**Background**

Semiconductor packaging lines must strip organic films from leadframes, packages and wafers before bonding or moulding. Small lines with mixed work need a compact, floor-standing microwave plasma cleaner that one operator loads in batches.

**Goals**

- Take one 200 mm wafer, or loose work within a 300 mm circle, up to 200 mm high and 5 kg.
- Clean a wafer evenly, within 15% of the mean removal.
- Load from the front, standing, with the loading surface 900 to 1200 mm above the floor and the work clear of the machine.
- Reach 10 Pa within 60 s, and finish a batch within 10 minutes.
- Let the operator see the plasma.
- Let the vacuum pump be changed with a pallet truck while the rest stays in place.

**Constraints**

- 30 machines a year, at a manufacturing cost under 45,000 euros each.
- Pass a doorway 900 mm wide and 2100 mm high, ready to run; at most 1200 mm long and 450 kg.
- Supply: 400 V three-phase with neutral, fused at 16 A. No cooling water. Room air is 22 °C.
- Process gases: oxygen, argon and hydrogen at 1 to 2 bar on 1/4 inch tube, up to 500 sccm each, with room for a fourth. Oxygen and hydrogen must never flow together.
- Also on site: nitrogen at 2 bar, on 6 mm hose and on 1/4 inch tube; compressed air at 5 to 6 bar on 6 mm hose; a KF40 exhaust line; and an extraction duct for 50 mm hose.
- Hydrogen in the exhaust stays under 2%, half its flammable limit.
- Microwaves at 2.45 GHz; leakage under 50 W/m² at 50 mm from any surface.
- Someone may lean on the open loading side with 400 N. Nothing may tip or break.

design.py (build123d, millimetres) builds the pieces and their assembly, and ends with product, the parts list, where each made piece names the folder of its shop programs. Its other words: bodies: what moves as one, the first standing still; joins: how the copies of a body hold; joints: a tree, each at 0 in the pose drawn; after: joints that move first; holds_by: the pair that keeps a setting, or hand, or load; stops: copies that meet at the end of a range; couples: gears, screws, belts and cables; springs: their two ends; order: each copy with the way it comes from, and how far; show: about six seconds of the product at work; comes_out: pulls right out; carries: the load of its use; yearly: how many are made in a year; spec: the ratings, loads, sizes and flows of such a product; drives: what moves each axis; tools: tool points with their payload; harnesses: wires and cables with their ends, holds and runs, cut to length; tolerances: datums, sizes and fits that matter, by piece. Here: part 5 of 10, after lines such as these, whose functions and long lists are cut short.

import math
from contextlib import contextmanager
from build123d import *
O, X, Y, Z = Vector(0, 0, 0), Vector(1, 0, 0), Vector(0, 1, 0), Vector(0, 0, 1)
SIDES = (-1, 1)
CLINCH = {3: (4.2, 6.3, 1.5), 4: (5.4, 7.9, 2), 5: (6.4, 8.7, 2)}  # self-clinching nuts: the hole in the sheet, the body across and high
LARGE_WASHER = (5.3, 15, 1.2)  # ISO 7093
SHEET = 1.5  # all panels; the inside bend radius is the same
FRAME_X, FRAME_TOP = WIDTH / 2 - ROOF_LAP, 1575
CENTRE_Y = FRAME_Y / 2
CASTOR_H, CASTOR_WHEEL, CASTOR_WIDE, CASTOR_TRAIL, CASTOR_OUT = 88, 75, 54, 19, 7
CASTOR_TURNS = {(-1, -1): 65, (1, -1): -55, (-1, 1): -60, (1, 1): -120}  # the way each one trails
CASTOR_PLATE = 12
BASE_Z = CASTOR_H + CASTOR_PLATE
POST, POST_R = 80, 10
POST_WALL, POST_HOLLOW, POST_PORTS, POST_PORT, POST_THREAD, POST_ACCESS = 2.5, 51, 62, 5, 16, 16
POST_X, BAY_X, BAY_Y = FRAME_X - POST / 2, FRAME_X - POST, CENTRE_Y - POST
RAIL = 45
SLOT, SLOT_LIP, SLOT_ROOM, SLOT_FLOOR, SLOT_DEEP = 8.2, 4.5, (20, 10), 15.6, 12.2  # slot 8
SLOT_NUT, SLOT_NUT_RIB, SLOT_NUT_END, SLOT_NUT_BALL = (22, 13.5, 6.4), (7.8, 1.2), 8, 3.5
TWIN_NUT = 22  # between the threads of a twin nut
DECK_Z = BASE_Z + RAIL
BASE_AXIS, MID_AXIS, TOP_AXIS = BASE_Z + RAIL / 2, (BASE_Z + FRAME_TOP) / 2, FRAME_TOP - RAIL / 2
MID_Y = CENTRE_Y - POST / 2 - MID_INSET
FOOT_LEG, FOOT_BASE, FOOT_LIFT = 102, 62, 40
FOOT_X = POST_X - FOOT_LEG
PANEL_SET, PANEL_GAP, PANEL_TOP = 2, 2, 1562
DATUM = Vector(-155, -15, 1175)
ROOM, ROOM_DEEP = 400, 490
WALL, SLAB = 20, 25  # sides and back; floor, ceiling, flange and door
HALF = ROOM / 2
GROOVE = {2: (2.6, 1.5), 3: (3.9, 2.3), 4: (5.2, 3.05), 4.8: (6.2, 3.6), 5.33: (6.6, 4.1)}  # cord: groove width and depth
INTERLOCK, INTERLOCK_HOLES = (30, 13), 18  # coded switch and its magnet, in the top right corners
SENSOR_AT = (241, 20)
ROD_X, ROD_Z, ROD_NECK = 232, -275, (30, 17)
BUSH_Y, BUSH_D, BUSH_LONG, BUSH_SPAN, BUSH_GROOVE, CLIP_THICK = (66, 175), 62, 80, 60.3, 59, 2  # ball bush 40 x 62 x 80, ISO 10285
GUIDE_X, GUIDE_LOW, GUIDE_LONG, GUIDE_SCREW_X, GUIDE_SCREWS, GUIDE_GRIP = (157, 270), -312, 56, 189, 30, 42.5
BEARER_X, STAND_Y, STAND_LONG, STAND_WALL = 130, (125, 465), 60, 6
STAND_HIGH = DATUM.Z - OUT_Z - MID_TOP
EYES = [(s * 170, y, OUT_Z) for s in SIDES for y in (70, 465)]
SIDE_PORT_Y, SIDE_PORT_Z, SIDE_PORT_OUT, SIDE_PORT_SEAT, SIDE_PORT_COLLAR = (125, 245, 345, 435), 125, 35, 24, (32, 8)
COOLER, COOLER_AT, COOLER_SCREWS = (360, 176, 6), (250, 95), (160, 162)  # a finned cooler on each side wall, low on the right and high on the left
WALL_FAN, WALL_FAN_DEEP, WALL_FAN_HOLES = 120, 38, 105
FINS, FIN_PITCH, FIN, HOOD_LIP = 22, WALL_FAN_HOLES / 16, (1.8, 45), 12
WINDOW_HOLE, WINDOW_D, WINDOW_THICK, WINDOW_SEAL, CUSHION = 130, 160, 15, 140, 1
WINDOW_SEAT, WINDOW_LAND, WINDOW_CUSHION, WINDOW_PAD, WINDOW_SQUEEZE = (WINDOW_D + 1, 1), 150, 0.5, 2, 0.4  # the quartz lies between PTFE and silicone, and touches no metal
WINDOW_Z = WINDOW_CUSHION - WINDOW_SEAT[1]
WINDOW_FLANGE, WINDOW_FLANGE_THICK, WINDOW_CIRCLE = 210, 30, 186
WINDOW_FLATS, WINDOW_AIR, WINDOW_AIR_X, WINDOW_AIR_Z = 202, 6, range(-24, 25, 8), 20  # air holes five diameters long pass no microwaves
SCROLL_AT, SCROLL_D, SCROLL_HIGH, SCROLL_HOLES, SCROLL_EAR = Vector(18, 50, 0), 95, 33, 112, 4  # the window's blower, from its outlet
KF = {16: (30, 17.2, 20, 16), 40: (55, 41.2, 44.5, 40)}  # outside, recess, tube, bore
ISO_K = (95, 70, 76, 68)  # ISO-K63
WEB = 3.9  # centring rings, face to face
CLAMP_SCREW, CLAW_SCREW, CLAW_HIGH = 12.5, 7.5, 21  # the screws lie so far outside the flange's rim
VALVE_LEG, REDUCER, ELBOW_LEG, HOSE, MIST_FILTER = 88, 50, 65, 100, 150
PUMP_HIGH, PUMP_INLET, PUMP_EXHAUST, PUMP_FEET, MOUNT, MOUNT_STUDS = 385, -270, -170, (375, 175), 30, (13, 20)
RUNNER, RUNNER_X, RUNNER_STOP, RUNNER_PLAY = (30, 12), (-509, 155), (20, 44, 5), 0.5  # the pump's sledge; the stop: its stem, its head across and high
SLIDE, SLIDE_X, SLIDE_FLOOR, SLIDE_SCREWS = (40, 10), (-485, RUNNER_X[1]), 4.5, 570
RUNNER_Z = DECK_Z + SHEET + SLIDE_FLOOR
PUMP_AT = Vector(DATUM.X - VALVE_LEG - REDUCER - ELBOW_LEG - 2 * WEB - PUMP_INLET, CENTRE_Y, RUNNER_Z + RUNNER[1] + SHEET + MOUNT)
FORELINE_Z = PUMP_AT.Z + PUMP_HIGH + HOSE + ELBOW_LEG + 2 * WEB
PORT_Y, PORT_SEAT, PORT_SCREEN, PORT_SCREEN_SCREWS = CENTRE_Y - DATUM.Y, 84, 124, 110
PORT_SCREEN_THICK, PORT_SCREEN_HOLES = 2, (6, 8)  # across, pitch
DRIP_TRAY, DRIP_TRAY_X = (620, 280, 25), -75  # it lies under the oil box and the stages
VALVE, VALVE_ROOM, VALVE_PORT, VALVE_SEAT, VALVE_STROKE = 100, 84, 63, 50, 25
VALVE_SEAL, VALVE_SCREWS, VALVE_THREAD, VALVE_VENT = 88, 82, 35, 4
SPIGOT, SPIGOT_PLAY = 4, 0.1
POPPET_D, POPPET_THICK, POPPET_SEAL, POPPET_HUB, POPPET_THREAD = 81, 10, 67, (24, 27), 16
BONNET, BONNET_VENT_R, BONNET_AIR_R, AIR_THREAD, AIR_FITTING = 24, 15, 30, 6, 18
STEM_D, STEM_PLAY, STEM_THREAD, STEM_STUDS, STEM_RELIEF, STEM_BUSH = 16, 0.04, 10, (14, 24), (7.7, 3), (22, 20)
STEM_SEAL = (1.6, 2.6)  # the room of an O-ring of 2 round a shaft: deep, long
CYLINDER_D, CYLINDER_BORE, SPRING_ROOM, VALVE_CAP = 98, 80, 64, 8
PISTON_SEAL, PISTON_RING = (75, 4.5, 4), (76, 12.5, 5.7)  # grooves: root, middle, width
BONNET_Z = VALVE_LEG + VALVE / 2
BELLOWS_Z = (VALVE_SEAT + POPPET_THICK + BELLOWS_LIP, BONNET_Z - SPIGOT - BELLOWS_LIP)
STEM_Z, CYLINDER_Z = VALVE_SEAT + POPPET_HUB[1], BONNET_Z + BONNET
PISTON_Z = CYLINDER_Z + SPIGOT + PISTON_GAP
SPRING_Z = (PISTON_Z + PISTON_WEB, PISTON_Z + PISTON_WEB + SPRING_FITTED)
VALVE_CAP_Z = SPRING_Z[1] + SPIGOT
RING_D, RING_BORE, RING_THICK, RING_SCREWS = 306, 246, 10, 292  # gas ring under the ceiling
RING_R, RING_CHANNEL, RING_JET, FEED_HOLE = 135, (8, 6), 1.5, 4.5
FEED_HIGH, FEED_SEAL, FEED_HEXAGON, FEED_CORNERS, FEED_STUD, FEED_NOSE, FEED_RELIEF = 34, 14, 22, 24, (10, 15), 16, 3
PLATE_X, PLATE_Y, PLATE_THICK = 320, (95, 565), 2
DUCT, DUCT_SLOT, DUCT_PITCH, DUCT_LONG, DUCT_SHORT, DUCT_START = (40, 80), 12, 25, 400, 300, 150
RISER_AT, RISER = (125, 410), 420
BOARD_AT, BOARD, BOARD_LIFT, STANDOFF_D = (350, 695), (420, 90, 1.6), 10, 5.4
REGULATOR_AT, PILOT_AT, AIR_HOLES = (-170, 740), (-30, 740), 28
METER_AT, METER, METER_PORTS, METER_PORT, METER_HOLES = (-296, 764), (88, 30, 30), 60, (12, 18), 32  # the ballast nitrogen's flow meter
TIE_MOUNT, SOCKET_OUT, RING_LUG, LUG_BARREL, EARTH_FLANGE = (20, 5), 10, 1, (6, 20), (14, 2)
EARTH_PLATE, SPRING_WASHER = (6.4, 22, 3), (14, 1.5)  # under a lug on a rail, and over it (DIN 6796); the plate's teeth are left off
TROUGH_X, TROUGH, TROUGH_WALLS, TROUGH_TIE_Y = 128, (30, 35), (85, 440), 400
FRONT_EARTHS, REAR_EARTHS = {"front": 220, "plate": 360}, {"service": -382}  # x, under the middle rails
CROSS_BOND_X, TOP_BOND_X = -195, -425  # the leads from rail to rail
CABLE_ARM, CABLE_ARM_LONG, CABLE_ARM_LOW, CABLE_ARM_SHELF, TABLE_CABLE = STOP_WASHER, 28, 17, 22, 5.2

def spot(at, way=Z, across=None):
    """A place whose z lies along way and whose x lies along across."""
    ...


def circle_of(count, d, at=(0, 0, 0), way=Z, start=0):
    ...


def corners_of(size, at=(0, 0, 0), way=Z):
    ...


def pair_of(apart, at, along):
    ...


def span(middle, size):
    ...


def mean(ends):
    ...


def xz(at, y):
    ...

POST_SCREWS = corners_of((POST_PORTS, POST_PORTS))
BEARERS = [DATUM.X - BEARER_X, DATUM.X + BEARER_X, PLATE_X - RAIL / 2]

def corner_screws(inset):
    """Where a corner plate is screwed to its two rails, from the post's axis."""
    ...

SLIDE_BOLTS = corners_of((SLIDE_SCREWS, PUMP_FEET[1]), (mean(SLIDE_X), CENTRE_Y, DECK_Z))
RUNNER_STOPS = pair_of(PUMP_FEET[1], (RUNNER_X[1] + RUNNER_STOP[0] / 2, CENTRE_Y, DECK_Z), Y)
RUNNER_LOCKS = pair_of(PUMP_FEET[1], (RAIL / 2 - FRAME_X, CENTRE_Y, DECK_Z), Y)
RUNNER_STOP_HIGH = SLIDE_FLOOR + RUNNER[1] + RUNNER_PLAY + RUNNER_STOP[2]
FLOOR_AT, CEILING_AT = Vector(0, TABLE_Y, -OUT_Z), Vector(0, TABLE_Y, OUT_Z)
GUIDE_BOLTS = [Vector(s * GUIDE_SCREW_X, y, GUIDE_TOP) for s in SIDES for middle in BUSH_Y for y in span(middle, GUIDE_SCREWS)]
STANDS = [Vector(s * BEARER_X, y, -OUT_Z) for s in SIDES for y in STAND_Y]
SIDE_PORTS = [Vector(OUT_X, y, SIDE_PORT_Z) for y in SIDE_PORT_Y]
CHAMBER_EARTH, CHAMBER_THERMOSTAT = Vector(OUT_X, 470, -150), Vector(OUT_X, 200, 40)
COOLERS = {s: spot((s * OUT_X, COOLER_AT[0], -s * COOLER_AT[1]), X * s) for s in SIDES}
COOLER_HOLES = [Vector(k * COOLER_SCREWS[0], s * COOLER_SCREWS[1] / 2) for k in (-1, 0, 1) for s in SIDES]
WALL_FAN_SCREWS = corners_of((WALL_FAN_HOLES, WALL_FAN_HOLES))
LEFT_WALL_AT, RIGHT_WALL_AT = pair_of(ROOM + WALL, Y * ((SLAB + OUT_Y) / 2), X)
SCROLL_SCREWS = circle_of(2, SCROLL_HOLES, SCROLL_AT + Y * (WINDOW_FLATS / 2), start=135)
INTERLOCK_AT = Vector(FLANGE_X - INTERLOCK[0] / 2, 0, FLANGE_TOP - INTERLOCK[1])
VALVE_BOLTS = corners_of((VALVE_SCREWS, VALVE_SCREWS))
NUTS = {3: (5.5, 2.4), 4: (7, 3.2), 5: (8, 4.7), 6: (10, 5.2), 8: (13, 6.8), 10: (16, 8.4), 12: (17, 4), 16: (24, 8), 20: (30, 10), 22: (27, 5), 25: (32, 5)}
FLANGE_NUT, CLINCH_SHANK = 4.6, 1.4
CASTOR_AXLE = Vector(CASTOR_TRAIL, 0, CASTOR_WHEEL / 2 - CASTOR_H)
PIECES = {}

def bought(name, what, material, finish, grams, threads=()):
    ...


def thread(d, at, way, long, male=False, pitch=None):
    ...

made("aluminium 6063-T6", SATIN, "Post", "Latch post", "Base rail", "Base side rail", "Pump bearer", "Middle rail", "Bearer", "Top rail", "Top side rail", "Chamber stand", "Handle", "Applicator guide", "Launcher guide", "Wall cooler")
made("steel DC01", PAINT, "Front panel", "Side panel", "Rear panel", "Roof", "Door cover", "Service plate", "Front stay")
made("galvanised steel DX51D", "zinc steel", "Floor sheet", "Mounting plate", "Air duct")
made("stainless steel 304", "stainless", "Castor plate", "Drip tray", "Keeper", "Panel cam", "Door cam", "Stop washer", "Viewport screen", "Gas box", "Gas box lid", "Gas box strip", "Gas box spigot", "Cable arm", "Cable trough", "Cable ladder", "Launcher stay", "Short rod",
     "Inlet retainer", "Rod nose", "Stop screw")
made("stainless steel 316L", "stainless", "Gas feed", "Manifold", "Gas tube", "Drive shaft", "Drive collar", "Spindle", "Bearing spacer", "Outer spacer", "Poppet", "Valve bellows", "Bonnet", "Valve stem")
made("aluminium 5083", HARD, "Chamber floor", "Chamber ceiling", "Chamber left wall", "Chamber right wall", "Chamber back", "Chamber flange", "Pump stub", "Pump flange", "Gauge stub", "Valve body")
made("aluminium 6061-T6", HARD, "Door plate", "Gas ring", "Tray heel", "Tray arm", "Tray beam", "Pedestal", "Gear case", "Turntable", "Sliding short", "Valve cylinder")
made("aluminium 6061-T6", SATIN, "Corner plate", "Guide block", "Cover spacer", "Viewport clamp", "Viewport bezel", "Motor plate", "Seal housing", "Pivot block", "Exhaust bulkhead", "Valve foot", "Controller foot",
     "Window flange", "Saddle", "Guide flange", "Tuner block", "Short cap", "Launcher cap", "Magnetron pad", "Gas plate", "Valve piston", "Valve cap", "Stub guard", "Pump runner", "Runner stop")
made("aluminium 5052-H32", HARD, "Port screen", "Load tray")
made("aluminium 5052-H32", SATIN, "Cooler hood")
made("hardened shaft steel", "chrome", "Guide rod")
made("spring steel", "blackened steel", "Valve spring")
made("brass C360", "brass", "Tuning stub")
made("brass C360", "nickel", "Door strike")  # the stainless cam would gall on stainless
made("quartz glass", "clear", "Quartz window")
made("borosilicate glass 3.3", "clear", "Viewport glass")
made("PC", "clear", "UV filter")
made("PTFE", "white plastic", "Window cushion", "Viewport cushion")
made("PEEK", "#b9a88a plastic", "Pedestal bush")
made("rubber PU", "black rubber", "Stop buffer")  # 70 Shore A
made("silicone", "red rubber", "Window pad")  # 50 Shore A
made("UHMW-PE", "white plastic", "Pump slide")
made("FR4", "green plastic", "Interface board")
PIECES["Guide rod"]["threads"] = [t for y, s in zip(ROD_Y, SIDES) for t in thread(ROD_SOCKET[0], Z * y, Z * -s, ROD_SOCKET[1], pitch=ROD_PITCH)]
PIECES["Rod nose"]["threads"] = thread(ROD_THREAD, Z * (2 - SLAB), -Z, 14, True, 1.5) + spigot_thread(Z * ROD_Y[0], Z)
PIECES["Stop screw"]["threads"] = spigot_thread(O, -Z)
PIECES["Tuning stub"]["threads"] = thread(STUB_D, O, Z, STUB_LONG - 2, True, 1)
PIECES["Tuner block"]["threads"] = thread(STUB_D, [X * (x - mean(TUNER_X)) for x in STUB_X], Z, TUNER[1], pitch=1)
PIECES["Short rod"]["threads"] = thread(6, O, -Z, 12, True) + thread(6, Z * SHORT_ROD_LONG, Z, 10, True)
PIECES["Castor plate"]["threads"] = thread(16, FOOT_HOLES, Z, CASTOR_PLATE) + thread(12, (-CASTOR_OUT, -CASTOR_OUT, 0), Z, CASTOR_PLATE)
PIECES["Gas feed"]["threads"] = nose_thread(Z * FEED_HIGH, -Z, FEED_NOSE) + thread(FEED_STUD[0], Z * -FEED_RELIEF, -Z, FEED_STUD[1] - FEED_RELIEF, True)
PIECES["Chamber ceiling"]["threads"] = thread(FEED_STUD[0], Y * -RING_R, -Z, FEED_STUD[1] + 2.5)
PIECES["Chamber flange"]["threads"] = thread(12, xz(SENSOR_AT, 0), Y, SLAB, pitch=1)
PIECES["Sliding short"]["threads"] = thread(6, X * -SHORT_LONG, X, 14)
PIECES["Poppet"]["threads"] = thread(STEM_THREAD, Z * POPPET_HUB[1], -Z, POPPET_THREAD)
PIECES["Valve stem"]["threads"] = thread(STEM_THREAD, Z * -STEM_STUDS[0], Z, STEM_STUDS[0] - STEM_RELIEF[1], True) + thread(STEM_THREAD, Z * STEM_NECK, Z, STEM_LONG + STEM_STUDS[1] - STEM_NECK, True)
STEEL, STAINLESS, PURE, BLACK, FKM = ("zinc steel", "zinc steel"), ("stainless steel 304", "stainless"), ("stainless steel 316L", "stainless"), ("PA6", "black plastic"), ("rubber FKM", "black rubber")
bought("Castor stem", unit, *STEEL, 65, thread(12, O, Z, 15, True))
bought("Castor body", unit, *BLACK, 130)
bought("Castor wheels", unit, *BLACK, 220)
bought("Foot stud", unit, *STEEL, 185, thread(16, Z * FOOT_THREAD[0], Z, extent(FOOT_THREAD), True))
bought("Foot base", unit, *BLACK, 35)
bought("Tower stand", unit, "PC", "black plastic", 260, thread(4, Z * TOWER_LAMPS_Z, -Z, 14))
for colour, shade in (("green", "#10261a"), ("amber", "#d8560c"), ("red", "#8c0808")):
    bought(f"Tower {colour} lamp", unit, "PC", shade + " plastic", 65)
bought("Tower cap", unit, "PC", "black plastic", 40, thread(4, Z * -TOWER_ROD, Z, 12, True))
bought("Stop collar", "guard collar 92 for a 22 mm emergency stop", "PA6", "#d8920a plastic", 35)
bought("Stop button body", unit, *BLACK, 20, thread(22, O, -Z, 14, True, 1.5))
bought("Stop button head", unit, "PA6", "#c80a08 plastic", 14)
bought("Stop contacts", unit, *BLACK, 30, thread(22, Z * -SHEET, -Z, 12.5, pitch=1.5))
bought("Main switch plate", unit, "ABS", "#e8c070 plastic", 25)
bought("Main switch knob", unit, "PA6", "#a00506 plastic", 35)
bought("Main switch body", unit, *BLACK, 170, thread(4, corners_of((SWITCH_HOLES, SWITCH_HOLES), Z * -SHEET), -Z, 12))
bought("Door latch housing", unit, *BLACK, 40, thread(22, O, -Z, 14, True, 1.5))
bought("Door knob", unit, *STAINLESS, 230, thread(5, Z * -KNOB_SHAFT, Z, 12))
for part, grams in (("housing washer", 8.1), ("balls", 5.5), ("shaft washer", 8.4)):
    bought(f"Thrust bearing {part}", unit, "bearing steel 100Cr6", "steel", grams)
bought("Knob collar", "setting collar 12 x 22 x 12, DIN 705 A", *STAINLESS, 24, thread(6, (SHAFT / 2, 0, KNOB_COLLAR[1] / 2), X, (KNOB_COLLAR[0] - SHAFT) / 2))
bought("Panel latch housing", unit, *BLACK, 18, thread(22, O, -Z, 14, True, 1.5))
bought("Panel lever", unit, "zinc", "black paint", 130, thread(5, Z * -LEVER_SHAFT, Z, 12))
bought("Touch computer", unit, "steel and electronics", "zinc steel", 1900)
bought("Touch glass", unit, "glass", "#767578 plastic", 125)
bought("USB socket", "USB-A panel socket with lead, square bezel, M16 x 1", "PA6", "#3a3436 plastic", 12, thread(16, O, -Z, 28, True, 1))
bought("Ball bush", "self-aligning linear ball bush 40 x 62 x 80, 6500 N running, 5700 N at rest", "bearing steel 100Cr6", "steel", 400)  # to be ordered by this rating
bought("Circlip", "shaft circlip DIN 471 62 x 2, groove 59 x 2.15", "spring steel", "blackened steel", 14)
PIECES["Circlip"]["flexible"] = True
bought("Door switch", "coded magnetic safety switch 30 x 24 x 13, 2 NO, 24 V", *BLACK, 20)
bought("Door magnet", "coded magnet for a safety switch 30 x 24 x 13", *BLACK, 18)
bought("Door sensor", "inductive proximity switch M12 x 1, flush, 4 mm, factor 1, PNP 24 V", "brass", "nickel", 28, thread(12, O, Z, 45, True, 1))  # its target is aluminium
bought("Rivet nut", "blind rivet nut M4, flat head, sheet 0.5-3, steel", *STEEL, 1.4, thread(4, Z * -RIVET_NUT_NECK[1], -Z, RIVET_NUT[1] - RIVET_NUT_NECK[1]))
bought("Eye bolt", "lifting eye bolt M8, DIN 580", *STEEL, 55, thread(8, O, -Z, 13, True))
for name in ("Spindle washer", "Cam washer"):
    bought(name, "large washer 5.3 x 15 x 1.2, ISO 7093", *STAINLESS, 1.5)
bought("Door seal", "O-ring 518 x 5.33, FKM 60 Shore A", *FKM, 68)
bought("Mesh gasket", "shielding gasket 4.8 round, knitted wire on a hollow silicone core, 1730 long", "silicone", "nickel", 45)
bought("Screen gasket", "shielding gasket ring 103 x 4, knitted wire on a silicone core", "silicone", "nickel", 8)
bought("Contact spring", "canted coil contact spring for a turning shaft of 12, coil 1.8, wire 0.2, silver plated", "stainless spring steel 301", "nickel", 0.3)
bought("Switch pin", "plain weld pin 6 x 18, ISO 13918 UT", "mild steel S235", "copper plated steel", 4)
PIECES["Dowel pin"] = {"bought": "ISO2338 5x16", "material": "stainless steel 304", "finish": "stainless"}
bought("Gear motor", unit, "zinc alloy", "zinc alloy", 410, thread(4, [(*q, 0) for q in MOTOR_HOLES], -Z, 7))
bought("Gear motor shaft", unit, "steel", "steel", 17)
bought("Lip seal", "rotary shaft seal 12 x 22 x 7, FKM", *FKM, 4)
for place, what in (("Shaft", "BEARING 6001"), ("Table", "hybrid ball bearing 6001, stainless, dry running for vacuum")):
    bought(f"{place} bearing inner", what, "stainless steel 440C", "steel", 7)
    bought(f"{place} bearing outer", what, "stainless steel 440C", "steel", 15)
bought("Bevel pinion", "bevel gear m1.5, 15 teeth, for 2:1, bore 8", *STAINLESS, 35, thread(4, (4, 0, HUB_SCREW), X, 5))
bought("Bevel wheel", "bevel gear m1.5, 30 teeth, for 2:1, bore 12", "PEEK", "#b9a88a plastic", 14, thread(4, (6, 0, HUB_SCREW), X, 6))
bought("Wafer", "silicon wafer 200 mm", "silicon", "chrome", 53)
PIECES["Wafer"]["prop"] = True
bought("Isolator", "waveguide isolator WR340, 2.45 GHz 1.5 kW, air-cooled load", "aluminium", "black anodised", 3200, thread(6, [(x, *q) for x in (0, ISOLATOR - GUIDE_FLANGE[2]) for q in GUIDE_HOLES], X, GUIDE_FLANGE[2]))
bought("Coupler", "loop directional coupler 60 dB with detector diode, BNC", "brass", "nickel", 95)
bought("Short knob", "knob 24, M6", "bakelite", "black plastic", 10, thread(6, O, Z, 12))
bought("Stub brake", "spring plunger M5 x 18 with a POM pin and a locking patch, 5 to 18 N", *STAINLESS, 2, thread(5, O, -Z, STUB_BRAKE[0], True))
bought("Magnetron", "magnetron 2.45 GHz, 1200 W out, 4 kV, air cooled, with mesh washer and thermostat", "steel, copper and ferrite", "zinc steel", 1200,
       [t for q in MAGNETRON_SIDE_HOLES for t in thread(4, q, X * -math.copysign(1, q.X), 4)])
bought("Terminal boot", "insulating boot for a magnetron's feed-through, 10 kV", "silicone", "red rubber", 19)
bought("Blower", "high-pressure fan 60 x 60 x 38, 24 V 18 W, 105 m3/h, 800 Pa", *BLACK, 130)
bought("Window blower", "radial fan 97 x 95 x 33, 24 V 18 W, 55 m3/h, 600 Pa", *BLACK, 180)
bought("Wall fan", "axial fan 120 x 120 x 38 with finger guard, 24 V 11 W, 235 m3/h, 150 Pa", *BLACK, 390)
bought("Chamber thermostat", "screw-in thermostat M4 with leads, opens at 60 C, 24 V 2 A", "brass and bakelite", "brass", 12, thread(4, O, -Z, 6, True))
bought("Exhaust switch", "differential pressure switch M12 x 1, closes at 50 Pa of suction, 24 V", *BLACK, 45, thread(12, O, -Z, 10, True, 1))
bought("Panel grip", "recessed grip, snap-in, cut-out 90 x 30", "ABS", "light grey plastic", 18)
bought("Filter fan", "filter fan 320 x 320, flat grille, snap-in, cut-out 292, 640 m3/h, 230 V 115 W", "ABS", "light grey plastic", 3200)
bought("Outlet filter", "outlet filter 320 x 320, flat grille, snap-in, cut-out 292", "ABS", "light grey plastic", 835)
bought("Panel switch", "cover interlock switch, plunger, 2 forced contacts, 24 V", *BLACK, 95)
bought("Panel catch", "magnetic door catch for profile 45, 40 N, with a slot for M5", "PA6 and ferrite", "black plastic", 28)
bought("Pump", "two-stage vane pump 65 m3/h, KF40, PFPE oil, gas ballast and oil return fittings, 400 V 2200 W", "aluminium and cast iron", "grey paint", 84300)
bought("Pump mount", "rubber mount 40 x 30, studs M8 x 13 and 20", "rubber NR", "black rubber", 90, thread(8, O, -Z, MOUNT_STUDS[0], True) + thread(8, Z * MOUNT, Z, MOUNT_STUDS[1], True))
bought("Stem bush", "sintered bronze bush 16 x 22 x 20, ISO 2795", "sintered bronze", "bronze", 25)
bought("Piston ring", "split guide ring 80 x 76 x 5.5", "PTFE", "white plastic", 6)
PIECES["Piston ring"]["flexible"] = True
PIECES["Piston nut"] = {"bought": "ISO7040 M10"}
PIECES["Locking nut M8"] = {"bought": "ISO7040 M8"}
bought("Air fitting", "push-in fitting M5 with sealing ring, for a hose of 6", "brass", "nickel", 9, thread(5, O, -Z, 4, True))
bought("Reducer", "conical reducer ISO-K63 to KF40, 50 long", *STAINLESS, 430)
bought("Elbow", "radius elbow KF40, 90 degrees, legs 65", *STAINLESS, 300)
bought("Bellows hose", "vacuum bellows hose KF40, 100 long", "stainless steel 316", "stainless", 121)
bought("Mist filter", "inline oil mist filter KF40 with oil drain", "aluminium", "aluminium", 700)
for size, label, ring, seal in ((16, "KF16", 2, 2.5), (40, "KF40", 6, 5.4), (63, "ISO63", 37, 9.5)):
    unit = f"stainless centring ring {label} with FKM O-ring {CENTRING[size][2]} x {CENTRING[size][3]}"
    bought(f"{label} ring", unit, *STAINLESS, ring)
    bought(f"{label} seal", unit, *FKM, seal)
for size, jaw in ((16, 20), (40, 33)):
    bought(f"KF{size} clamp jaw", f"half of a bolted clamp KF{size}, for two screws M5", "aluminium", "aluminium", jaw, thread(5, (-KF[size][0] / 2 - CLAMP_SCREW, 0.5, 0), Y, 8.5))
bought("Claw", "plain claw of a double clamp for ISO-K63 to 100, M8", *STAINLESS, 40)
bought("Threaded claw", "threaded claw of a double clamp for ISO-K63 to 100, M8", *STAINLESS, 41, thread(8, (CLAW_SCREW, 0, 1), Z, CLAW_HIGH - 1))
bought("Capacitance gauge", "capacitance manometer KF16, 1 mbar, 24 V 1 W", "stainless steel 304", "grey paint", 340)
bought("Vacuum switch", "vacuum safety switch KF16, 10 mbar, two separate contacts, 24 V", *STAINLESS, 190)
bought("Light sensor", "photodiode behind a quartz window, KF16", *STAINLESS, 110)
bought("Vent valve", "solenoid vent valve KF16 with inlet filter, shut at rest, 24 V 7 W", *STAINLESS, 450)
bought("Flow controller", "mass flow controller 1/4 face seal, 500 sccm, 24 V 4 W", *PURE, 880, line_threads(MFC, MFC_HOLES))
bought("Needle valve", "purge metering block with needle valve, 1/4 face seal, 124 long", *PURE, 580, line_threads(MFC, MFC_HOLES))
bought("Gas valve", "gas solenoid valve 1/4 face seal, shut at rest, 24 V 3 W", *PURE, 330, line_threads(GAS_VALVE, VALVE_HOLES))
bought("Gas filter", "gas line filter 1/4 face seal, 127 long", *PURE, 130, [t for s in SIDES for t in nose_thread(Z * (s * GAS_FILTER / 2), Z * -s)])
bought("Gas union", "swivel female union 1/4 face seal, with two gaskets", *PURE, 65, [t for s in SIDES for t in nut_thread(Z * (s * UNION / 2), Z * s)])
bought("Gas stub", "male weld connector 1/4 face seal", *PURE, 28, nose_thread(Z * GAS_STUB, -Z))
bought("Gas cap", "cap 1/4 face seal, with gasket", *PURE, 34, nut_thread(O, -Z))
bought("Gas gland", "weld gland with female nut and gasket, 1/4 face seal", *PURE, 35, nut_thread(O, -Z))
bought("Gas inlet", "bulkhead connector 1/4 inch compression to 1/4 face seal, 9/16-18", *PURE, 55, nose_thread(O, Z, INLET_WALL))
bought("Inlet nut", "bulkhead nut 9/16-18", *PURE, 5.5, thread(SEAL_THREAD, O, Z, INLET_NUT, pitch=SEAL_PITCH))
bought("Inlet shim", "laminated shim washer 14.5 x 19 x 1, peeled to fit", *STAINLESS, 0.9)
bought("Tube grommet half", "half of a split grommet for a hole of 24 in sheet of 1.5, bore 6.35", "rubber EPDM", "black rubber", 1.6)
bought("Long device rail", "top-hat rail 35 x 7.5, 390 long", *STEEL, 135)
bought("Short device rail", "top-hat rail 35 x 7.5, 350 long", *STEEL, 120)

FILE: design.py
for name, long in (("Wire duct", DUCT_LONG), ("Short duct", DUCT_SHORT), ("Riser duct", RISER)):
    bought(name, f"slotted wiring duct 40 x 80, {long} long", "PVC", "grey plastic", 0.4 * long)
    bought(name + " lid", f"lid for a wiring duct 40 wide, {long} long", "PVC", "grey plastic", 0.1 * long)
DEVICES = {  # what it is, grams, (width, height, depth, poles)
    "Controller": ("PLC with two Ethernet ports, 14 in, 10 out, 24 V 12 W", 520, (130, 100, 75, 20)),
    "Digital module": ("PLC module 16 in, 16 out, 24 V", 310, (70, 100, 75, 18)),
    "Analogue module": ("PLC module 4 analogue in, 2 out, 24 V", 220, (45, 100, 75, 8)),
    "Safety relay": ("two-channel safety relay 24 V, 3 NO", 195, (22.5, 100, 120.5, 6)),
    "Pump breaker": ("motor breaker 3-pole 6.3 A 400 V", 205, (53.4, 85, 73.5, 3)),
    "Generator breaker": ("breaker 2-pole C13 230 V", 135, (35.6, 85, 73.5, 2)),
    "Control breaker": ("breaker 1-pole C4 230 V", 68, (17.8, 85, 73.5, 1)),
    "Contactor": ("contactor 3-pole 25 A with auxiliary contact, coil 24 V DC", 255, (45, 85, 102.5, 5)),
    "Control supply": ("slim rail supply 230 V to 24 V 10 A 240 W, full load to 60 C", 600, (40, 125, 118.5, 4)),
    "Terminal": ("feed-through terminal 4 mm2 32 A", 9, (6.2, 47.7, 47.5, 1)),
    "Earth terminal": ("earth terminal 4 mm2", 18, (6.2, 47.7, 47.5, 1)),
}
for name, (what, grams, _) in DEVICES.items():
    bought(name, what, "PA6 V0", "#9cb020 plastic" if name == "Earth terminal" else "grey plastic", grams)
bought("Magnetron supply", "switch-mode magnetron supply 230 V 1900 W, 4 kV 0.42 A, filament 3.3 V 10 A", "aluminium and electronics", "aluminium", 5500)
bought("Mains filter", "mains filter 3-phase and neutral, 400 V 16 A", "steel and ferrite", "zinc steel", 800)
bought("Board standoff", "self-clinching standoff M3 x 12, barrel 5.4, through thread, steel", *STEEL, 1.6, thread(3, Z * -PLATE_THICK, Z, PLATE_THICK + BOARD_LIFT))
bought("Mains gland", "cable gland M25 x 1.5 for 5 x 2.5 mm2", "PA6", "grey plastic", 20, thread(25, O, -Z, 10, True, 1.5))
bought("Loom gland", "cable gland M20 x 1.5 with an insert for three or four cables", "PA6", "grey plastic", 12, thread(20, O, -Z, 13, True, 1.5))
bought("Grommet", "open grommet for a hole of 40 in sheet of 2", "rubber EPDM", "black rubber", 4)
bought("Earth stud", "earthing weld stud M6 x 12 with a flange of 14", "mild steel S235", "copper plated steel", 5, thread(6, Z * 3, Z, 11, True))
bought("Ring lug", "toothed crimp ring lug M6 for 4 to 6 mm2, which bites through anodising", "tinned copper", "nickel", 2)
bought("Earth plate", "toothed earthing washer 6.4 x 22 x 3 for profile, hardened, which bites through anodising", *STEEL, 8)
bought("Rod bush", "push-in cable bush for a bore of 12", *BLACK, 0.4)
bought("Tie mount", "self-adhesive cable tie mount 20 x 20", "PA6", "white plastic", 1)
bought("Data socket", "RJ45 panel coupler M22 x 1.5, for Ethernet or RS-232", *BLACK, 22, thread(22, O, -Z, 28, True, 1.5))
bought("Air inlet", "push-in bulkhead union 6 mm, M16 x 1", "brass", "nickel", 30, thread(16, O, -Z, 22, True, 1))
bought("Air regulator", "air filter regulator with gauge, pressure switch and 6 mm push-in fittings", "aluminium and PC", "grey plastic", 260, thread(4, pair_of(AIR_HOLES, O, X), Z, 10))
bought("Pilot valve", "pilot valve 3/2, 24 V 2.5 W, with 6 mm push-in fittings", "aluminium", "aluminium", 120, thread(4, pair_of(AIR_HOLES, O, X), Z, 10))
bought("Ballast meter", "panel flow meter for nitrogen at 2 bar, 5 to 50 l/min, with outlet needle valve, 6 mm push-in fittings and a limit contact 24 V 0.5 A that is closed above 30 l/min", "acrylic and brass", "clear", 160,
       thread(4, pair_of(METER_HOLES, O, X), Z, 10))


# ---- Where each copy goes, in the order of assembly

# Threadlocker on the castors' stems, the rods' noses, nuts and stop screws, the valve's stem, the handle's studs, the cams' screws and the collars' set screws; they stand as plain threads
PLACES, BODIES, JOINS, ORDER, RAILS = {}, {"frame": []}, [], [], []
open_steps, open_bodies = [ORDER], ["frame"]
SCREWS = {"Cap": "ISO4762", "Button": "ISO7380", "Countersunk": "ISO10642", "Hex": "ISO4017", "Set": "ISO4026"}


def copy(piece, place, body=None):
    PLACES.setdefault(piece, []).append(place if isinstance(place, Location) else Location(Vector(place)))
    name = f"{piece}-{len(PLACES[piece])}"
    BODIES.setdefault(body or open_bodies[-1], []).append(name)
    return name


def step(names, way=None, travel=30, path=None, singly=False, **words):
    listed = names if isinstance(names, list) else [names]
    for together in [[name] for name in listed] if singly else [listed]:
        open_steps[-1].append({"put": together, **words, **({"path": [list(move) for move in path]} if path else {"from": list(way), "travel": travel} if way is not None else {})})
    return names


def put(piece, places, way=None, travel=30, body=None, **more):
    """Places one copy or several, as one step; they come from way."""
    return step([copy(piece, q, body) for q in places] if isinstance(places, list) else copy(piece, places, body), way, travel, **more)


@contextmanager
def group(name, way=None, travel=30, body=None, **more):
    """What is built aside and then goes in as one."""
    open_steps[-1].append({"group": name, "steps": (steps := [])})
    open_steps.append(steps)
    open_bodies.append(body or open_bodies[-1])
    yield steps
    open_steps.pop()
    open_bodies.pop()
    step("@" + name, way, travel, **more)


def join(how, one, *others):
    JOINS.extend([other, one, how] for other in others)


def screws(kind, m, long, heads, way, body=None, **more):
    """Screws whose heads bear at these points and whose shanks run along way."""
    name, standard = f"{kind} screw M{m}x{long}", f"{SCREWS[kind.split()[-1].title()]} M{m}x{long}"
    PIECES[name] = {"bought": standard, "material": "stainless steel 304", "finish": "stainless"}
    if "Vented" in kind:
        PIECES[name].update(bought=f"vented vacuum screw, as {standard}", threads=thread(m, O, -Z, long, True))
    if "Sprung" in kind:
        PIECES[name].update(bought=f"screw and washer assembly, as {standard}, with a captive conical spring washer DIN 6796", threads=thread(m, O, -Z, long - SPRING_WASHER[1], True))
    if "Tipped" in kind:
        PIECES[name].update(bought=f"set screw M{m} x {long} with a nylon tip", threads=thread(m, O, -Z, long, True))
    return put(name, [spot(q, -way) for q in heads], -way, long + 1, body, **more)


def nuts(m, seats, way, travel, pitch=None, body=None, across=None, **more):
    if m == 6 or (m, pitch) in ((16, None), (20, 1.5)):
        PIECES[name := f"Nut M{m}"] = {"bought": f"{'ISO4032' if m < 16 else 'ISO4035'} M{m}" + (f"x{pitch}" if pitch else "")}
    else:
        name = bought(f"Lock nut M{m}", f"flat lock nut M{m} x {pitch}", *STAINLESS, round(0.0065 * (NUTS[m][0] ** 2 - m * m) * NUTS[m][1]), thread(m, O, Z, NUTS[m][1], pitch=pitch))
    return put(name, [spot(q, way, across) for q in seats], way, travel, body, **more)


def stud_nuts(seats, way):
    put(bought("Flange nut M4", "serrated flange nut M4, DIN 6923", *STAINLESS, 1.3, thread(4, O, Z, FLANGE_NUT)), [spot(q, way) for q in seats], way, 12)


def clinch_nuts(m, sheet, seats, way):
    hard = PIECES[sheet.rsplit("-", 1)[0]]["material"] == STAINLESS[0]
    piece, into, metal = ("Hard clinch nut", "stainless sheet", ("stainless steel 440C", "stainless")) if hard else ("Clinch nut", "sheet", STEEL)
    name = bought(f"{piece} M{m}", f"self-clinching nut M{m}, knurled, for {into} from 1.4", *metal, round(0.03 * m * m, 1), thread(m, Z * -CLINCH_SHANK, Z, CLINCH_SHANK + CLINCH[m][2]))
    join("press", sheet, *put(name, [spot(q, way) for q in seats], way, 8))


def slot_nuts(m, points, way, twin=False):
    """A nut under each of these points of a rail's face, or a twin nut under each two; its ball snaps it behind the lips."""
    top, deep = Z * SLOT_NUT_RIB[1], SLOT_NUT_RIB[1] + SLOT_NUT[2]
    if twin:
        name = bought(f"Twin slot nut M{m}", f"T-slot nut for profile, slot 8, 2 x M{m}, drop-in with ball, steel", *STEEL, 23.5, thread(m, pair_of(TWIN_NUT, top, X), -Z, deep))
        points = [mean(two) for two in zip(points[::2], points[1::2])]
    else:
        name = bought(f"Slot nut M{m}", f"T-slot nut for profile, slot 8, M{m}, drop-in with ball, steel", *STEEL, 13.8, thread(m, top, -Z, deep))
    for q in map(Vector, points):
        middle, along, long, steps = min((r for r in RAILS if abs((q - r[0]).dot(r[1])) < r[2] / 2), key=lambda r: (q - r[0]).cross(r[1]).length)
        nut = copy(name, spot(q + way * SLOT_LIP, -way, along), "frame")
        steps.append({"put": [nut], "from": list(-way), "travel": SLOT_DEEP + 1})
        join("snap", steps[0]["put"][0], nut)


def slot_screws(kind, m, long, points, way, grip, twin=False, **more):
    slot_nuts(m, points, way, twin)
    return screws(kind, m, long, [Vector(q) - way * grip for q in points], way, **more)


def put_rail(piece, middle, along, closed, long, way=None, travel=60):
    with group(f"{piece.lower()} {len(PLACES.get(piece, [])) + 1}", way, travel) as steps:
        RAILS.append((Vector(middle), along, long, steps))
        return put(piece, spot(middle, along, closed))


def put_cam(piece, at, toward, body, **more):
    """A cam on the square end of a latch's shaft, under a washer."""
    put(piece, spot(at, -Y, toward), Y, body=body, **more)
    put("Cam washer", spot(at, Y), Y, body=body, **more)
    screws("Button", 5, 10, [at + Y * LARGE_WASHER[2]], -Y, body, **more)


def weld_studs(m, long, sheet, points, way):
    metal = STAINLESS if PIECES[sheet.rsplit("-", 1)[0]]["material"] == STAINLESS[0] else ("mild steel S235", "copper plated steel")
    name = bought(f"Weld stud M{m}x{long}", f"weld stud M{m} x {long}, ISO 13918 PT, {metal[1]}", *metal, round(0.006 * m * m * long, 1), thread(m, Z * 2, Z, long - 2, True))
    join("weld", sheet, *put(name, [spot(q, way) for q in points], way))


def ring_lug(at, way, out, **more):
    """Lays a lug on a face that looks along way; gives the end of a lead that leaves along out."""
    lug = put("Ring lug", spot(at, way, out), way, 16, **more)
    return {"drawn": lug, "by": "ring M6", "at": Vector(at) + out * LUG_BARREL[1] + way * (LUG_BARREL[0] / 2), "out": out, "row": way}


def earth_nut(stud, at, way, out):
    lug = ring_lug(at, way, out)
    nuts(6, [Vector(at) + way * RING_LUG], way, 14)
    return {"on": stud, **lug}


def earth_stud(sheet, at, way, out):
    join("weld", sheet, stud := put("Earth stud", spot(at, way), way))
    return earth_nut(stud, Vector(at) + way * EARTH_FLANGE[1], way, out)


def earth_screw(at, way, out, *further):
    """An earth point in a rail's slot: a toothed plate bridges the slot and backs the whole lug."""
    path, thick = [way * 20, out * 40, *further], EARTH_PLATE[2]
    put("Earth plate", spot(at, way, out), way, 16, path=path if further else None)
    return {**ring_lug(Vector(at) + way * thick, way, out, path=path if further else None), "on": slot_screws("Sprung button", 6, 16, [at], -way, thick + RING_LUG, path=path)[0]}


def earth_tap(at, way, out):
    """An earth point on a tapped plate."""
    return {**ring_lug(at, way, out), "on": screws("Sprung button", 6, 10, [at + way * RING_LUG], -way)[0]}


def frame_earth(key, out):
    x, y = (FRONT_EARTHS[key], CENTRE_Y - MID_Y) if key in FRONT_EARTHS else (REAR_EARTHS[key], CENTRE_Y + MID_Y)
    return earth_screw((x, y, MID_LOW), -Z, out)


def wire_end(on, by, at, out, row=None, **words):
    return {"on": on, "by": by, "at": Vector(at), "out": out, **({} if row is None else {"row": row}), **words}


def tie(holder, at, off, along, across):
    """Sticks a mount on a face that looks along off, and ties a bundle to it."""
    body = next(name for name, members in BODIES.items() if holder in members)
    join("glue", holder, mount := put("Tie mount", spot(at, off, along), off, 8, body))
    return {"tie": mount, "at": Vector(at) + off * (TIE_MOUNT[1] + across / 2), "along": along}


def o_ring_piece(inside, cord):
    PIECES[name := f"O-ring {inside}x{cord}"] = {"bought": f"ORING {inside}x{cord}", "material": "rubber FKM"}
    return name


def o_ring(inside, cord, face, into, way, body=None):
    """An O-ring on the floor of a groove that is cut from face along into."""
    return put(o_ring_piece(inside, cord), spot(face + into * (GROOVE[cord][1] - cord / 2), into), way, 10, body)


def centring_ring(size, face, way):
    label, place = f"KF{size}" if size in KF else f"ISO{size}", spot(face + way * (WEB / 2), way)
    step([copy(f"{label} ring", place), copy(f"{label} seal", place)], way, 10)
    return face + way * WEB


def kf_clamp(size, face, way, lugs, *flanges):
    """Closes the joint whose second flange has its face here; the two screws lie along lugs from the middle."""
    middle, side = face - way * (WEB / 2), way.cross(lugs)
    for s in SIDES:
        join("clamp", put(f"KF{size} clamp jaw", spot(middle, way, lugs * s), side * s), *flanges)
    for s in SIDES:
        screws("Cap", 5, 20, [middle + (lugs * (KF[size][0] / 2 + CLAMP_SCREW) + side * 9) * s], side * -s, path=[side * (s * 50)])


def claw_clamps(face, way, *flanges, further=0):
    """Closes the joint whose second flange has its face here; each claw hooks into the groove of its flange."""
    middle = face - way * (WEB / 2)
    rim = circle_of(4, ISO_K[0], middle, way, 45)
    for s, piece, gripped in zip(SIDES, ("Threaded claw", "Claw"), flanges):
        for q in rim:
            from_below = [way * -10, Y * math.copysign(50, q.Y - middle.Y), way * -40] if further and s < 0 else None  # between the bearers
            join("clamp", gripped, put(piece, spot(q, way * s, (q - middle).normalized()), way * s, 10 + further, path=from_below))
    screws("Hex", 8, 45, circle_of(4, ISO_K[0] + 2 * CLAW_SCREW, middle + way * CLAW_HIGH, way, 45), -way, path=[way * (51 + further)], singly=True)


# Frame
CORNERS = {(-1, -1): 0, (1, -1): 90, (1, 1): 180, (-1, 1): 270}
AXIS_Y = CENTRE_Y - RAIL / 2
AXIS_X = FRAME_X - RAIL / 2
TOP_SET = PANEL_SET + SHEET


def corner(key, z):
    return Location((key[0] * POST_X, CENTRE_Y + key[1] * (CENTRE_Y - POST / 2), z), (0, 0, CORNERS[key]))


def at_corners(points, z):
    return [(corner(key, z) * Pos(q)).position for key in CORNERS for q in points]


put_rail("Base side rail", (-AXIS_X, CENTRE_Y, BASE_AXIS), Y, -X, 2 * BAY_Y)
for y in span(CENTRE_Y, PUMP_FEET[1]):
    put_rail("Pump bearer", (0, y, BASE_AXIS), X, -Z, 2 * (FRAME_X - RAIL), Z)
put_rail("Base side rail", (AXIS_X, CENTRE_Y, BASE_AXIS), Y, X, 2 * BAY_Y, X)
for s in SIDES:
    screws("Cap", 8, 50, pair_of(PUMP_FEET[1], (s * (FRAME_X - SLOT_DEEP), CENTRE_Y, BASE_AXIS), Y), X * -s)
put("Castor plate", [corner(key, CASTOR_H) for key in CORNERS], -Z)
for s in SIDES:
    put_rail("Base rail", (0, CENTRE_Y + s * AXIS_Y, BASE_AXIS), X, Y * s, 2 * BAY_X, Z)
slot_screws("Countersunk", 6, 22, at_corners(corner_screws(0), BASE_Z), Z, CASTOR_PLATE, twin=True)
for key, turn in (((-1, -1), (0, 0, 0)), ((1, -1), (0, 180, 0)), ((1, 1), (0, 0, 180)), ((-1, 1), (180, 0, 0))):
    put("Latch post" if key == (1, -1) else "Post", Location(corner(key, MID_AXIS).position, turn), Z, 60)
screws("Countersunk", 6, 22, at_corners(POST_SCREWS, CASTOR_H), Z)

CASTORS, FEET = [], []
for k, key in enumerate(CORNERS, 1):
    CASTORS.append(place := Location((corner(key, CASTOR_H) * Pos(-CASTOR_OUT, -CASTOR_OUT)).position, (0, 0, CASTOR_TURNS[key])))
    step([copy("Castor stem", place), copy("Castor body", place, f"castor {k}"), copy("Castor wheels", place * Pos(CASTOR_AXLE), f"wheels {k}")], -Z)
    FEET.append(at := Vector(key[0] * FOOT_X, CENTRE_Y + key[1] * AXIS_Y, FOOT_LIFT))
    with group(f"foot {k}", -Z, 60, f"foot {k}"):
        step([copy("Foot stud", at), copy("Foot base", at)])
        nuts(16, [(at.X, at.Y, CASTOR_H - NUTS[16][1])], Z, 65)

put("Floor sheet", (0, CENTRE_Y, DECK_Z), Z, 1450)
with group("middle frame", Z, 800):
    put_rail("Middle rail", (0, CENTRE_Y - MID_Y, MID_AXIS), X, Z, 2 * BAY_X)
    for x in BEARERS:
        put_rail("Bearer", (x, CENTRE_Y, MID_AXIS), Y, -Z, 2 * MID_Y - RAIL, Y)
    put_rail("Middle rail", (0, CENTRE_Y + MID_Y, MID_AXIS), X, Z, 2 * BAY_X, Y)
    for s in SIDES:
        screws("Cap", 8, 50, [(x, CENTRE_Y + s * (MID_Y + RAIL / 2 - SLOT_DEEP), MID_AXIS) for x in BEARERS], Y * -s)
for s in SIDES:
    screws("Cap", 8, 20, pair_of(2 * MID_Y, (s * (BAY_X + POST_WALL), CENTRE_Y, MID_AXIS), Y), X * -s)
    plugs = put(bought("Post plug", "push-in plug for a hole of 16", "PA6", "grey plastic", 1), [spot(q, X * s) for q in pair_of(2 * MID_Y, (s * FRAME_X, CENTRE_Y, MID_AXIS), Y)], X * s)
    for plug, holder in zip(plugs, ("Post-1", "Post-3") if s < 0 else ("Latch post-1", "Post-2")):
        join("snap", holder, plug)
MID_LOW = MID_AXIS - RAIL / 2
TROUGH_TIE = tie(put("Cable trough", (TROUGH_X, CENTRE_Y, MID_LOW), Z, 60), (TROUGH_X, TROUGH_TIE_Y, MID_LOW + SHEET), Z, -Y, TABLE_CABLE)
CROSS_BOND = [earth_screw((CROSS_BOND_X, CENTRE_Y + s * (MID_Y - RAIL / 2), MID_AXIS), Y * -s, -X) for s in SIDES]
CROSS_TIES = {key: tie("Bearer-1", (BEARERS[0] + RAIL / 2, y, MID_AXIS + 12), X, Y, 5) for key, y in zip(("front", "rear"), span(CENTRE_Y, 276))}
for s in SIDES:
    slot_screws("Button", 6, 12, [(TROUGH_X, CENTRE_Y + s * (MID_Y - RAIL / 2), MID_AXIS)], Y * s, SHEET)

# Pump and foreline
put("Pump slide", pair_of(PUMP_FEET[1], (mean(SLIDE_X), CENTRE_Y, DECK_Z + SHEET), Y), Z)
slot_screws("Countersunk", 6, 16, SLIDE_BOLTS, -Z, RUNNER_Z - DECK_Z)
put("Runner stop", [q + Z * SHEET for q in RUNNER_STOPS], Z)
slot_screws("Cap", 8, 35, RUNNER_STOPS, -Z, SHEET + RUNNER_STOP_HIGH)

with group("pump sledge", -X, 850):
    put("Pump runner", pair_of(PUMP_FEET[1], (PUMP_AT.X, CENTRE_Y, RUNNER_Z), Y))
    put("Drip tray", PUMP_AT + (DRIP_TRAY_X, 0, -MOUNT - SHEET), Z)
    put("Pump mount", corners_of(PUMP_FEET, PUMP_AT - Z * MOUNT), Z)
    pump = put("Pump", PUMP_AT, Z)  # by hoist
    put("Locking nut M8", corners_of(PUMP_FEET, PUMP_AT + Z * 8), Z, 14)
put(bought("Runner spacer", "spacer 8.4 x 18 x 6, steel", *STEEL, 9), RUNNER_LOCKS, -X, 40)
put(bought("Runner washer", "ISO7089 M8", *STAINLESS, 1.8), [(q.X, q.Y, RUNNER_Z + RUNNER[1]) for q in RUNNER_LOCKS], Z)
slot_screws("Cap", 8, 30, RUNNER_LOCKS, -Z, RUNNER_Z + RUNNER[1] + 1.6 - DECK_Z)
face = centring_ring(40, PUMP_AT + Vector(PUMP_EXHAUST, 0, PUMP_HIGH), Z)
elbow = put("Elbow", spot(face, Z, Y), Z, 10)
kf_clamp(40, face, Z, X, pump, elbow)
face = centring_ring(40, face + Vector(0, ELBOW_LEG, ELBOW_LEG), Y)
hose = put("Bellows hose", spot(face, Y), Y, 10)  # it takes the pump's rocking on its mounts
kf_clamp(40, face, Y, Z, elbow, hose)
FILTER_FACE = centring_ring(40, face + Y * HOSE, Y)
mist_filter = put("Mist filter", spot(FILTER_FACE, Y), Y, 10)
kf_clamp(40, FILTER_FACE, Y, X, hose, mist_filter)
face = centring_ring(40, PUMP_AT + Vector(PUMP_INLET, 0, PUMP_HIGH), Z)
hose = put("Bellows hose", face, Z, 10)
kf_clamp(40, face, Z, X, pump, hose)
face = centring_ring(40, face + Z * HOSE, Z)
elbow = put("Elbow", face, Z, 10)
kf_clamp(40, face, Z, X, hose, elbow)
face = centring_ring(40, face + Vector(ELBOW_LEG, 0, ELBOW_LEG), X)
reducer = put("Reducer", spot(face + X * REDUCER, -X), X, 10)
centring_ring(63, face + X * REDUCER, X)
VALVE_AT = spot((DATUM.X, CENTRE_Y, FORELINE_Z + VALVE_LEG), -Z, -X)


def in_valve(z):
    return VALVE_AT * Pos(0, 0, z)


with group("angle valve", X, 10):
    valve_body = put("Valve body", VALVE_AT)
    valve_flanges = [put("Pump flange", VALVE_AT, Z), put("Pump flange", spot(in_valve(VALVE_LEG).position - X * VALVE_LEG, X), -X)]
    join("weld", valve_body, *valve_flanges)
    o_ring(VALVE_SEAL, 3, in_valve(BONNET_Z).position, Z, -Z)
    with group("valve insert", -Z, 100):
        bonnet = put("Bonnet", in_valve(BONNET_Z))
        join("weld", bonnet, put("Valve bellows", in_valve(BELLOWS_Z[0]), Z))  # by laser, edge to edge with the lip, not by arc
        poppet = put("Poppet", in_valve(VALVE_SEAT), Z, body="poppet")
        join("snap", poppet, o_ring(POPPET_SEAL, 4, in_valve(VALVE_SEAT).position, -Z, Z, "poppet"))  # squeezed into its dovetail
        bought("O-ring 67x4", "O-ring 67 x 4, FKM 60 Shore A", *FKM, 5)
        BUSH_Z = CYLINDER_Z + SPIGOT - STEM_BUSH[1]
        put(o_ring_piece(STEM_D, 2), in_valve(BUSH_Z - STEM_SEAL[1] / 2), -Z)
        join("press", bonnet, put("Stem bush", in_valve(BUSH_Z), -Z))
        put("Valve stem", in_valve(STEM_Z), -Z, 105, "poppet")
        put(o_ring_piece(STEM_THREAD, 2), in_valve(PISTON_Z + STEM_SEAL[1] / 2), -Z, body="poppet")
        with group("piston", -Z, body="poppet"):
            piston = put("Valve piston", in_valve(PISTON_Z))
            join("snap", piston, put(o_ring_piece(PISTON_SEAL[0], 3), in_valve(PISTON_Z + PISTON_SEAL[1]), Z, 10),
                 put("Piston ring", in_valve(PISTON_Z + PISTON_RING[1] - PISTON_RING[2] / 2), -Z, 10))  # both are spread over it into their grooves
        put("Piston nut", in_valve(SPRING_Z[0]), -Z, body="poppet")
        put("Air fitting", spot(AIR_PORT := in_valve(BONNET_Z + BONNET / 2).position + Y * (VALVE / 2), Y), Y)
    o_ring(VALVE_SEAL, 3, in_valve(CYLINDER_Z).position, Z, -Z)
    put("Valve cylinder", in_valve(CYLINDER_Z), -Z, 40)
    put("Valve spring", in_valve(SPRING_Z[0]), -Z, 105)
    put("Valve cap", in_valve(VALVE_CAP_Z), -Z)
    screws("Hex", 8, 180, [in_valve(VALVE_CAP_Z + VALVE_CAP).position + q for q in VALVE_BOLTS], Z)  # threaded to the head
claw_clamps(face + X * REDUCER, -X, valve_flanges[1], reducer)
kf_clamp(40, face, X, Z, elbow, reducer)
PORT_FACE = centring_ring(63, VALVE_AT.position, Z)

# Chamber
WINDOW_AT = DATUM + CEILING_AT
with group("chamber", Z, 800):
    floor = put("Chamber floor", DATUM + FLOOR_AT)
    with group("pump port", -Z):
        join("weld", port := put("Pump stub", PORT_FACE), port_flange := put("Pump flange", PORT_FACE, -Z))
    join("weld", floor, port)
    with group("right wall", Z):
        right = put("Chamber right wall", DATUM + RIGHT_WALL_AT)
        stubs = put("Gauge stub", [spot(DATUM + q + X * SIDE_PORT_OUT, -X) for q in SIDE_PORTS], X)
    left = put("Chamber left wall", DATUM + LEFT_WALL_AT, Z)
    back = put("Chamber back", DATUM + Y * (ROOM_DEEP + WALL / 2), Y)
    ceiling = put("Chamber ceiling", WINDOW_AT, Z)
    flange = put("Chamber flange", DATUM, -Y)
    join("weld", right, *stubs)
    for one, others in ((floor, (left, right)), (ceiling, (left, right)), (back, (floor, ceiling, left, right)), (flange, (floor, ceiling, left, right))):
        join("weld", one, *others)
    put("Eye bolt", [DATUM + q for q in EYES], Z)
    put("Port screen", DATUM + (0, PORT_Y, -HALF), Z)
    screws("Vented button", 4, 10, circle_of(4, PORT_SCREEN_SCREWS, DATUM + (0, PORT_Y, PORT_SCREEN_THICK - HALF)), -Z)
    put("Gas ring", WINDOW_AT - Z * SLAB, -Z)
    screws("Vented cap", 4, 20, circle_of(6, RING_SCREWS, WINDOW_AT - Z * (SLAB + RING_THICK)), Z)
    o_ring(FEED_SEAL, 2, WINDOW_AT - Y * RING_R, -Z, Z)
    put("Gas feed", WINDOW_AT - Y * RING_R, Z)
    o_ring(WINDOW_SEAL, 4, WINDOW_AT + Z * WINDOW_Z, -Z, Z)
    put("Window cushion", WINDOW_AT - Z * WINDOW_SEAT[1], Z)
    put("Quartz window", WINDOW_AT + Z * WINDOW_Z, Z)
    put("Window pad", WINDOW_AT + Z * (WINDOW_Z + WINDOW_THICK), Z)
    put("Window flange", WINDOW_AT, Z)
    screws("Cap", 8, 35, circle_of(8, WINDOW_CIRCLE, WINDOW_AT + Z * (WINDOW_FLANGE_THICK - 9), start=22.5), -Z)
    for s in SIDES:
        for y in BUSH_Y:
            with group(f"guide {len(PLACES.get('Guide block', [])) + 1}", -Z):
                at = DATUM + (s * ROD_X, y, ROD_Z)
                put("Guide block", spot(at, Z, X * s))
                bush = put("Ball bush", spot(at - Y * (BUSH_LONG / 2), Y), Y, BUSH_LONG)
                for t in SIDES:
                    join("snap", bush, put("Circlip", spot(at + Y * (t * (GUIDE_LONG / 2 + 0.05)), Y * t), Y * t, 15))
    screws("Cap", 8, 55, [DATUM + q - Z * GUIDE_GRIP for q in GUIDE_BOLTS], Z)
    put("Chamber stand", [spot(DATUM + q, Z, X * -math.copysign(1, q.X)) for q in STANDS], -Z)
    screws("Hex", 8, 20, [DATUM + q - Z * STAND_WALL for q in STANDS], Z)
    put("Door switch", DATUM + INTERLOCK_AT + Y * (SLAB / 2), Z)
    screws("Cap", 3, 16, pair_of(INTERLOCK_HOLES, DATUM + INTERLOCK_AT + (0, SLAB / 2, INTERLOCK[1] - 3), X), -Z)
    CHAMBER_LUG = earth_tap(DATUM + CHAMBER_EARTH, X, Y)
    put("Chamber thermostat", spot(DATUM + CHAMBER_THERMOSTAT, X), X)
    for s, place in COOLERS.items():
        put("Wall cooler", place := Pos(DATUM) * place, X * s)
        screws("Cap", 6, 16, [(place * Pos(q + Z * COOLER[2])).position for q in COOLER_HOLES], X * -s)
        put("Cooler hood", place := place * Pos(0, 0, COOLER[2] + FIN[1] + SHEET), X * s)
        put("Wall fan", place, X * s)
        screws("Cap", 4, 90, [(place * Pos(q + Z * WALL_FAN_DEEP)).position for q in WALL_FAN_SCREWS], X * -s)
    put("Window blower", SCROLL_OUTLET := WINDOW_AT + Y * (WINDOW_FLATS / 2), Z)
    screws("Button", 4, 12, [WINDOW_AT + q + Z * SCROLL_EAR for q in SCROLL_SCREWS], -Z)
    put("Door sensor", spot(DATUM + xz(SENSOR_AT, 1), Y), Y)
    nuts(12, [DATUM + xz(SENSOR_AT, SLAB)], Y, 40, 1, across=Z)
slot_screws("Hex", 8, 16, [DATUM + q - Z * STAND_HIGH for q in STANDS], -Z, STAND_WALL)
claw_clamps(PORT_FACE, Z, valve_flanges[0], port_flange, further=15)
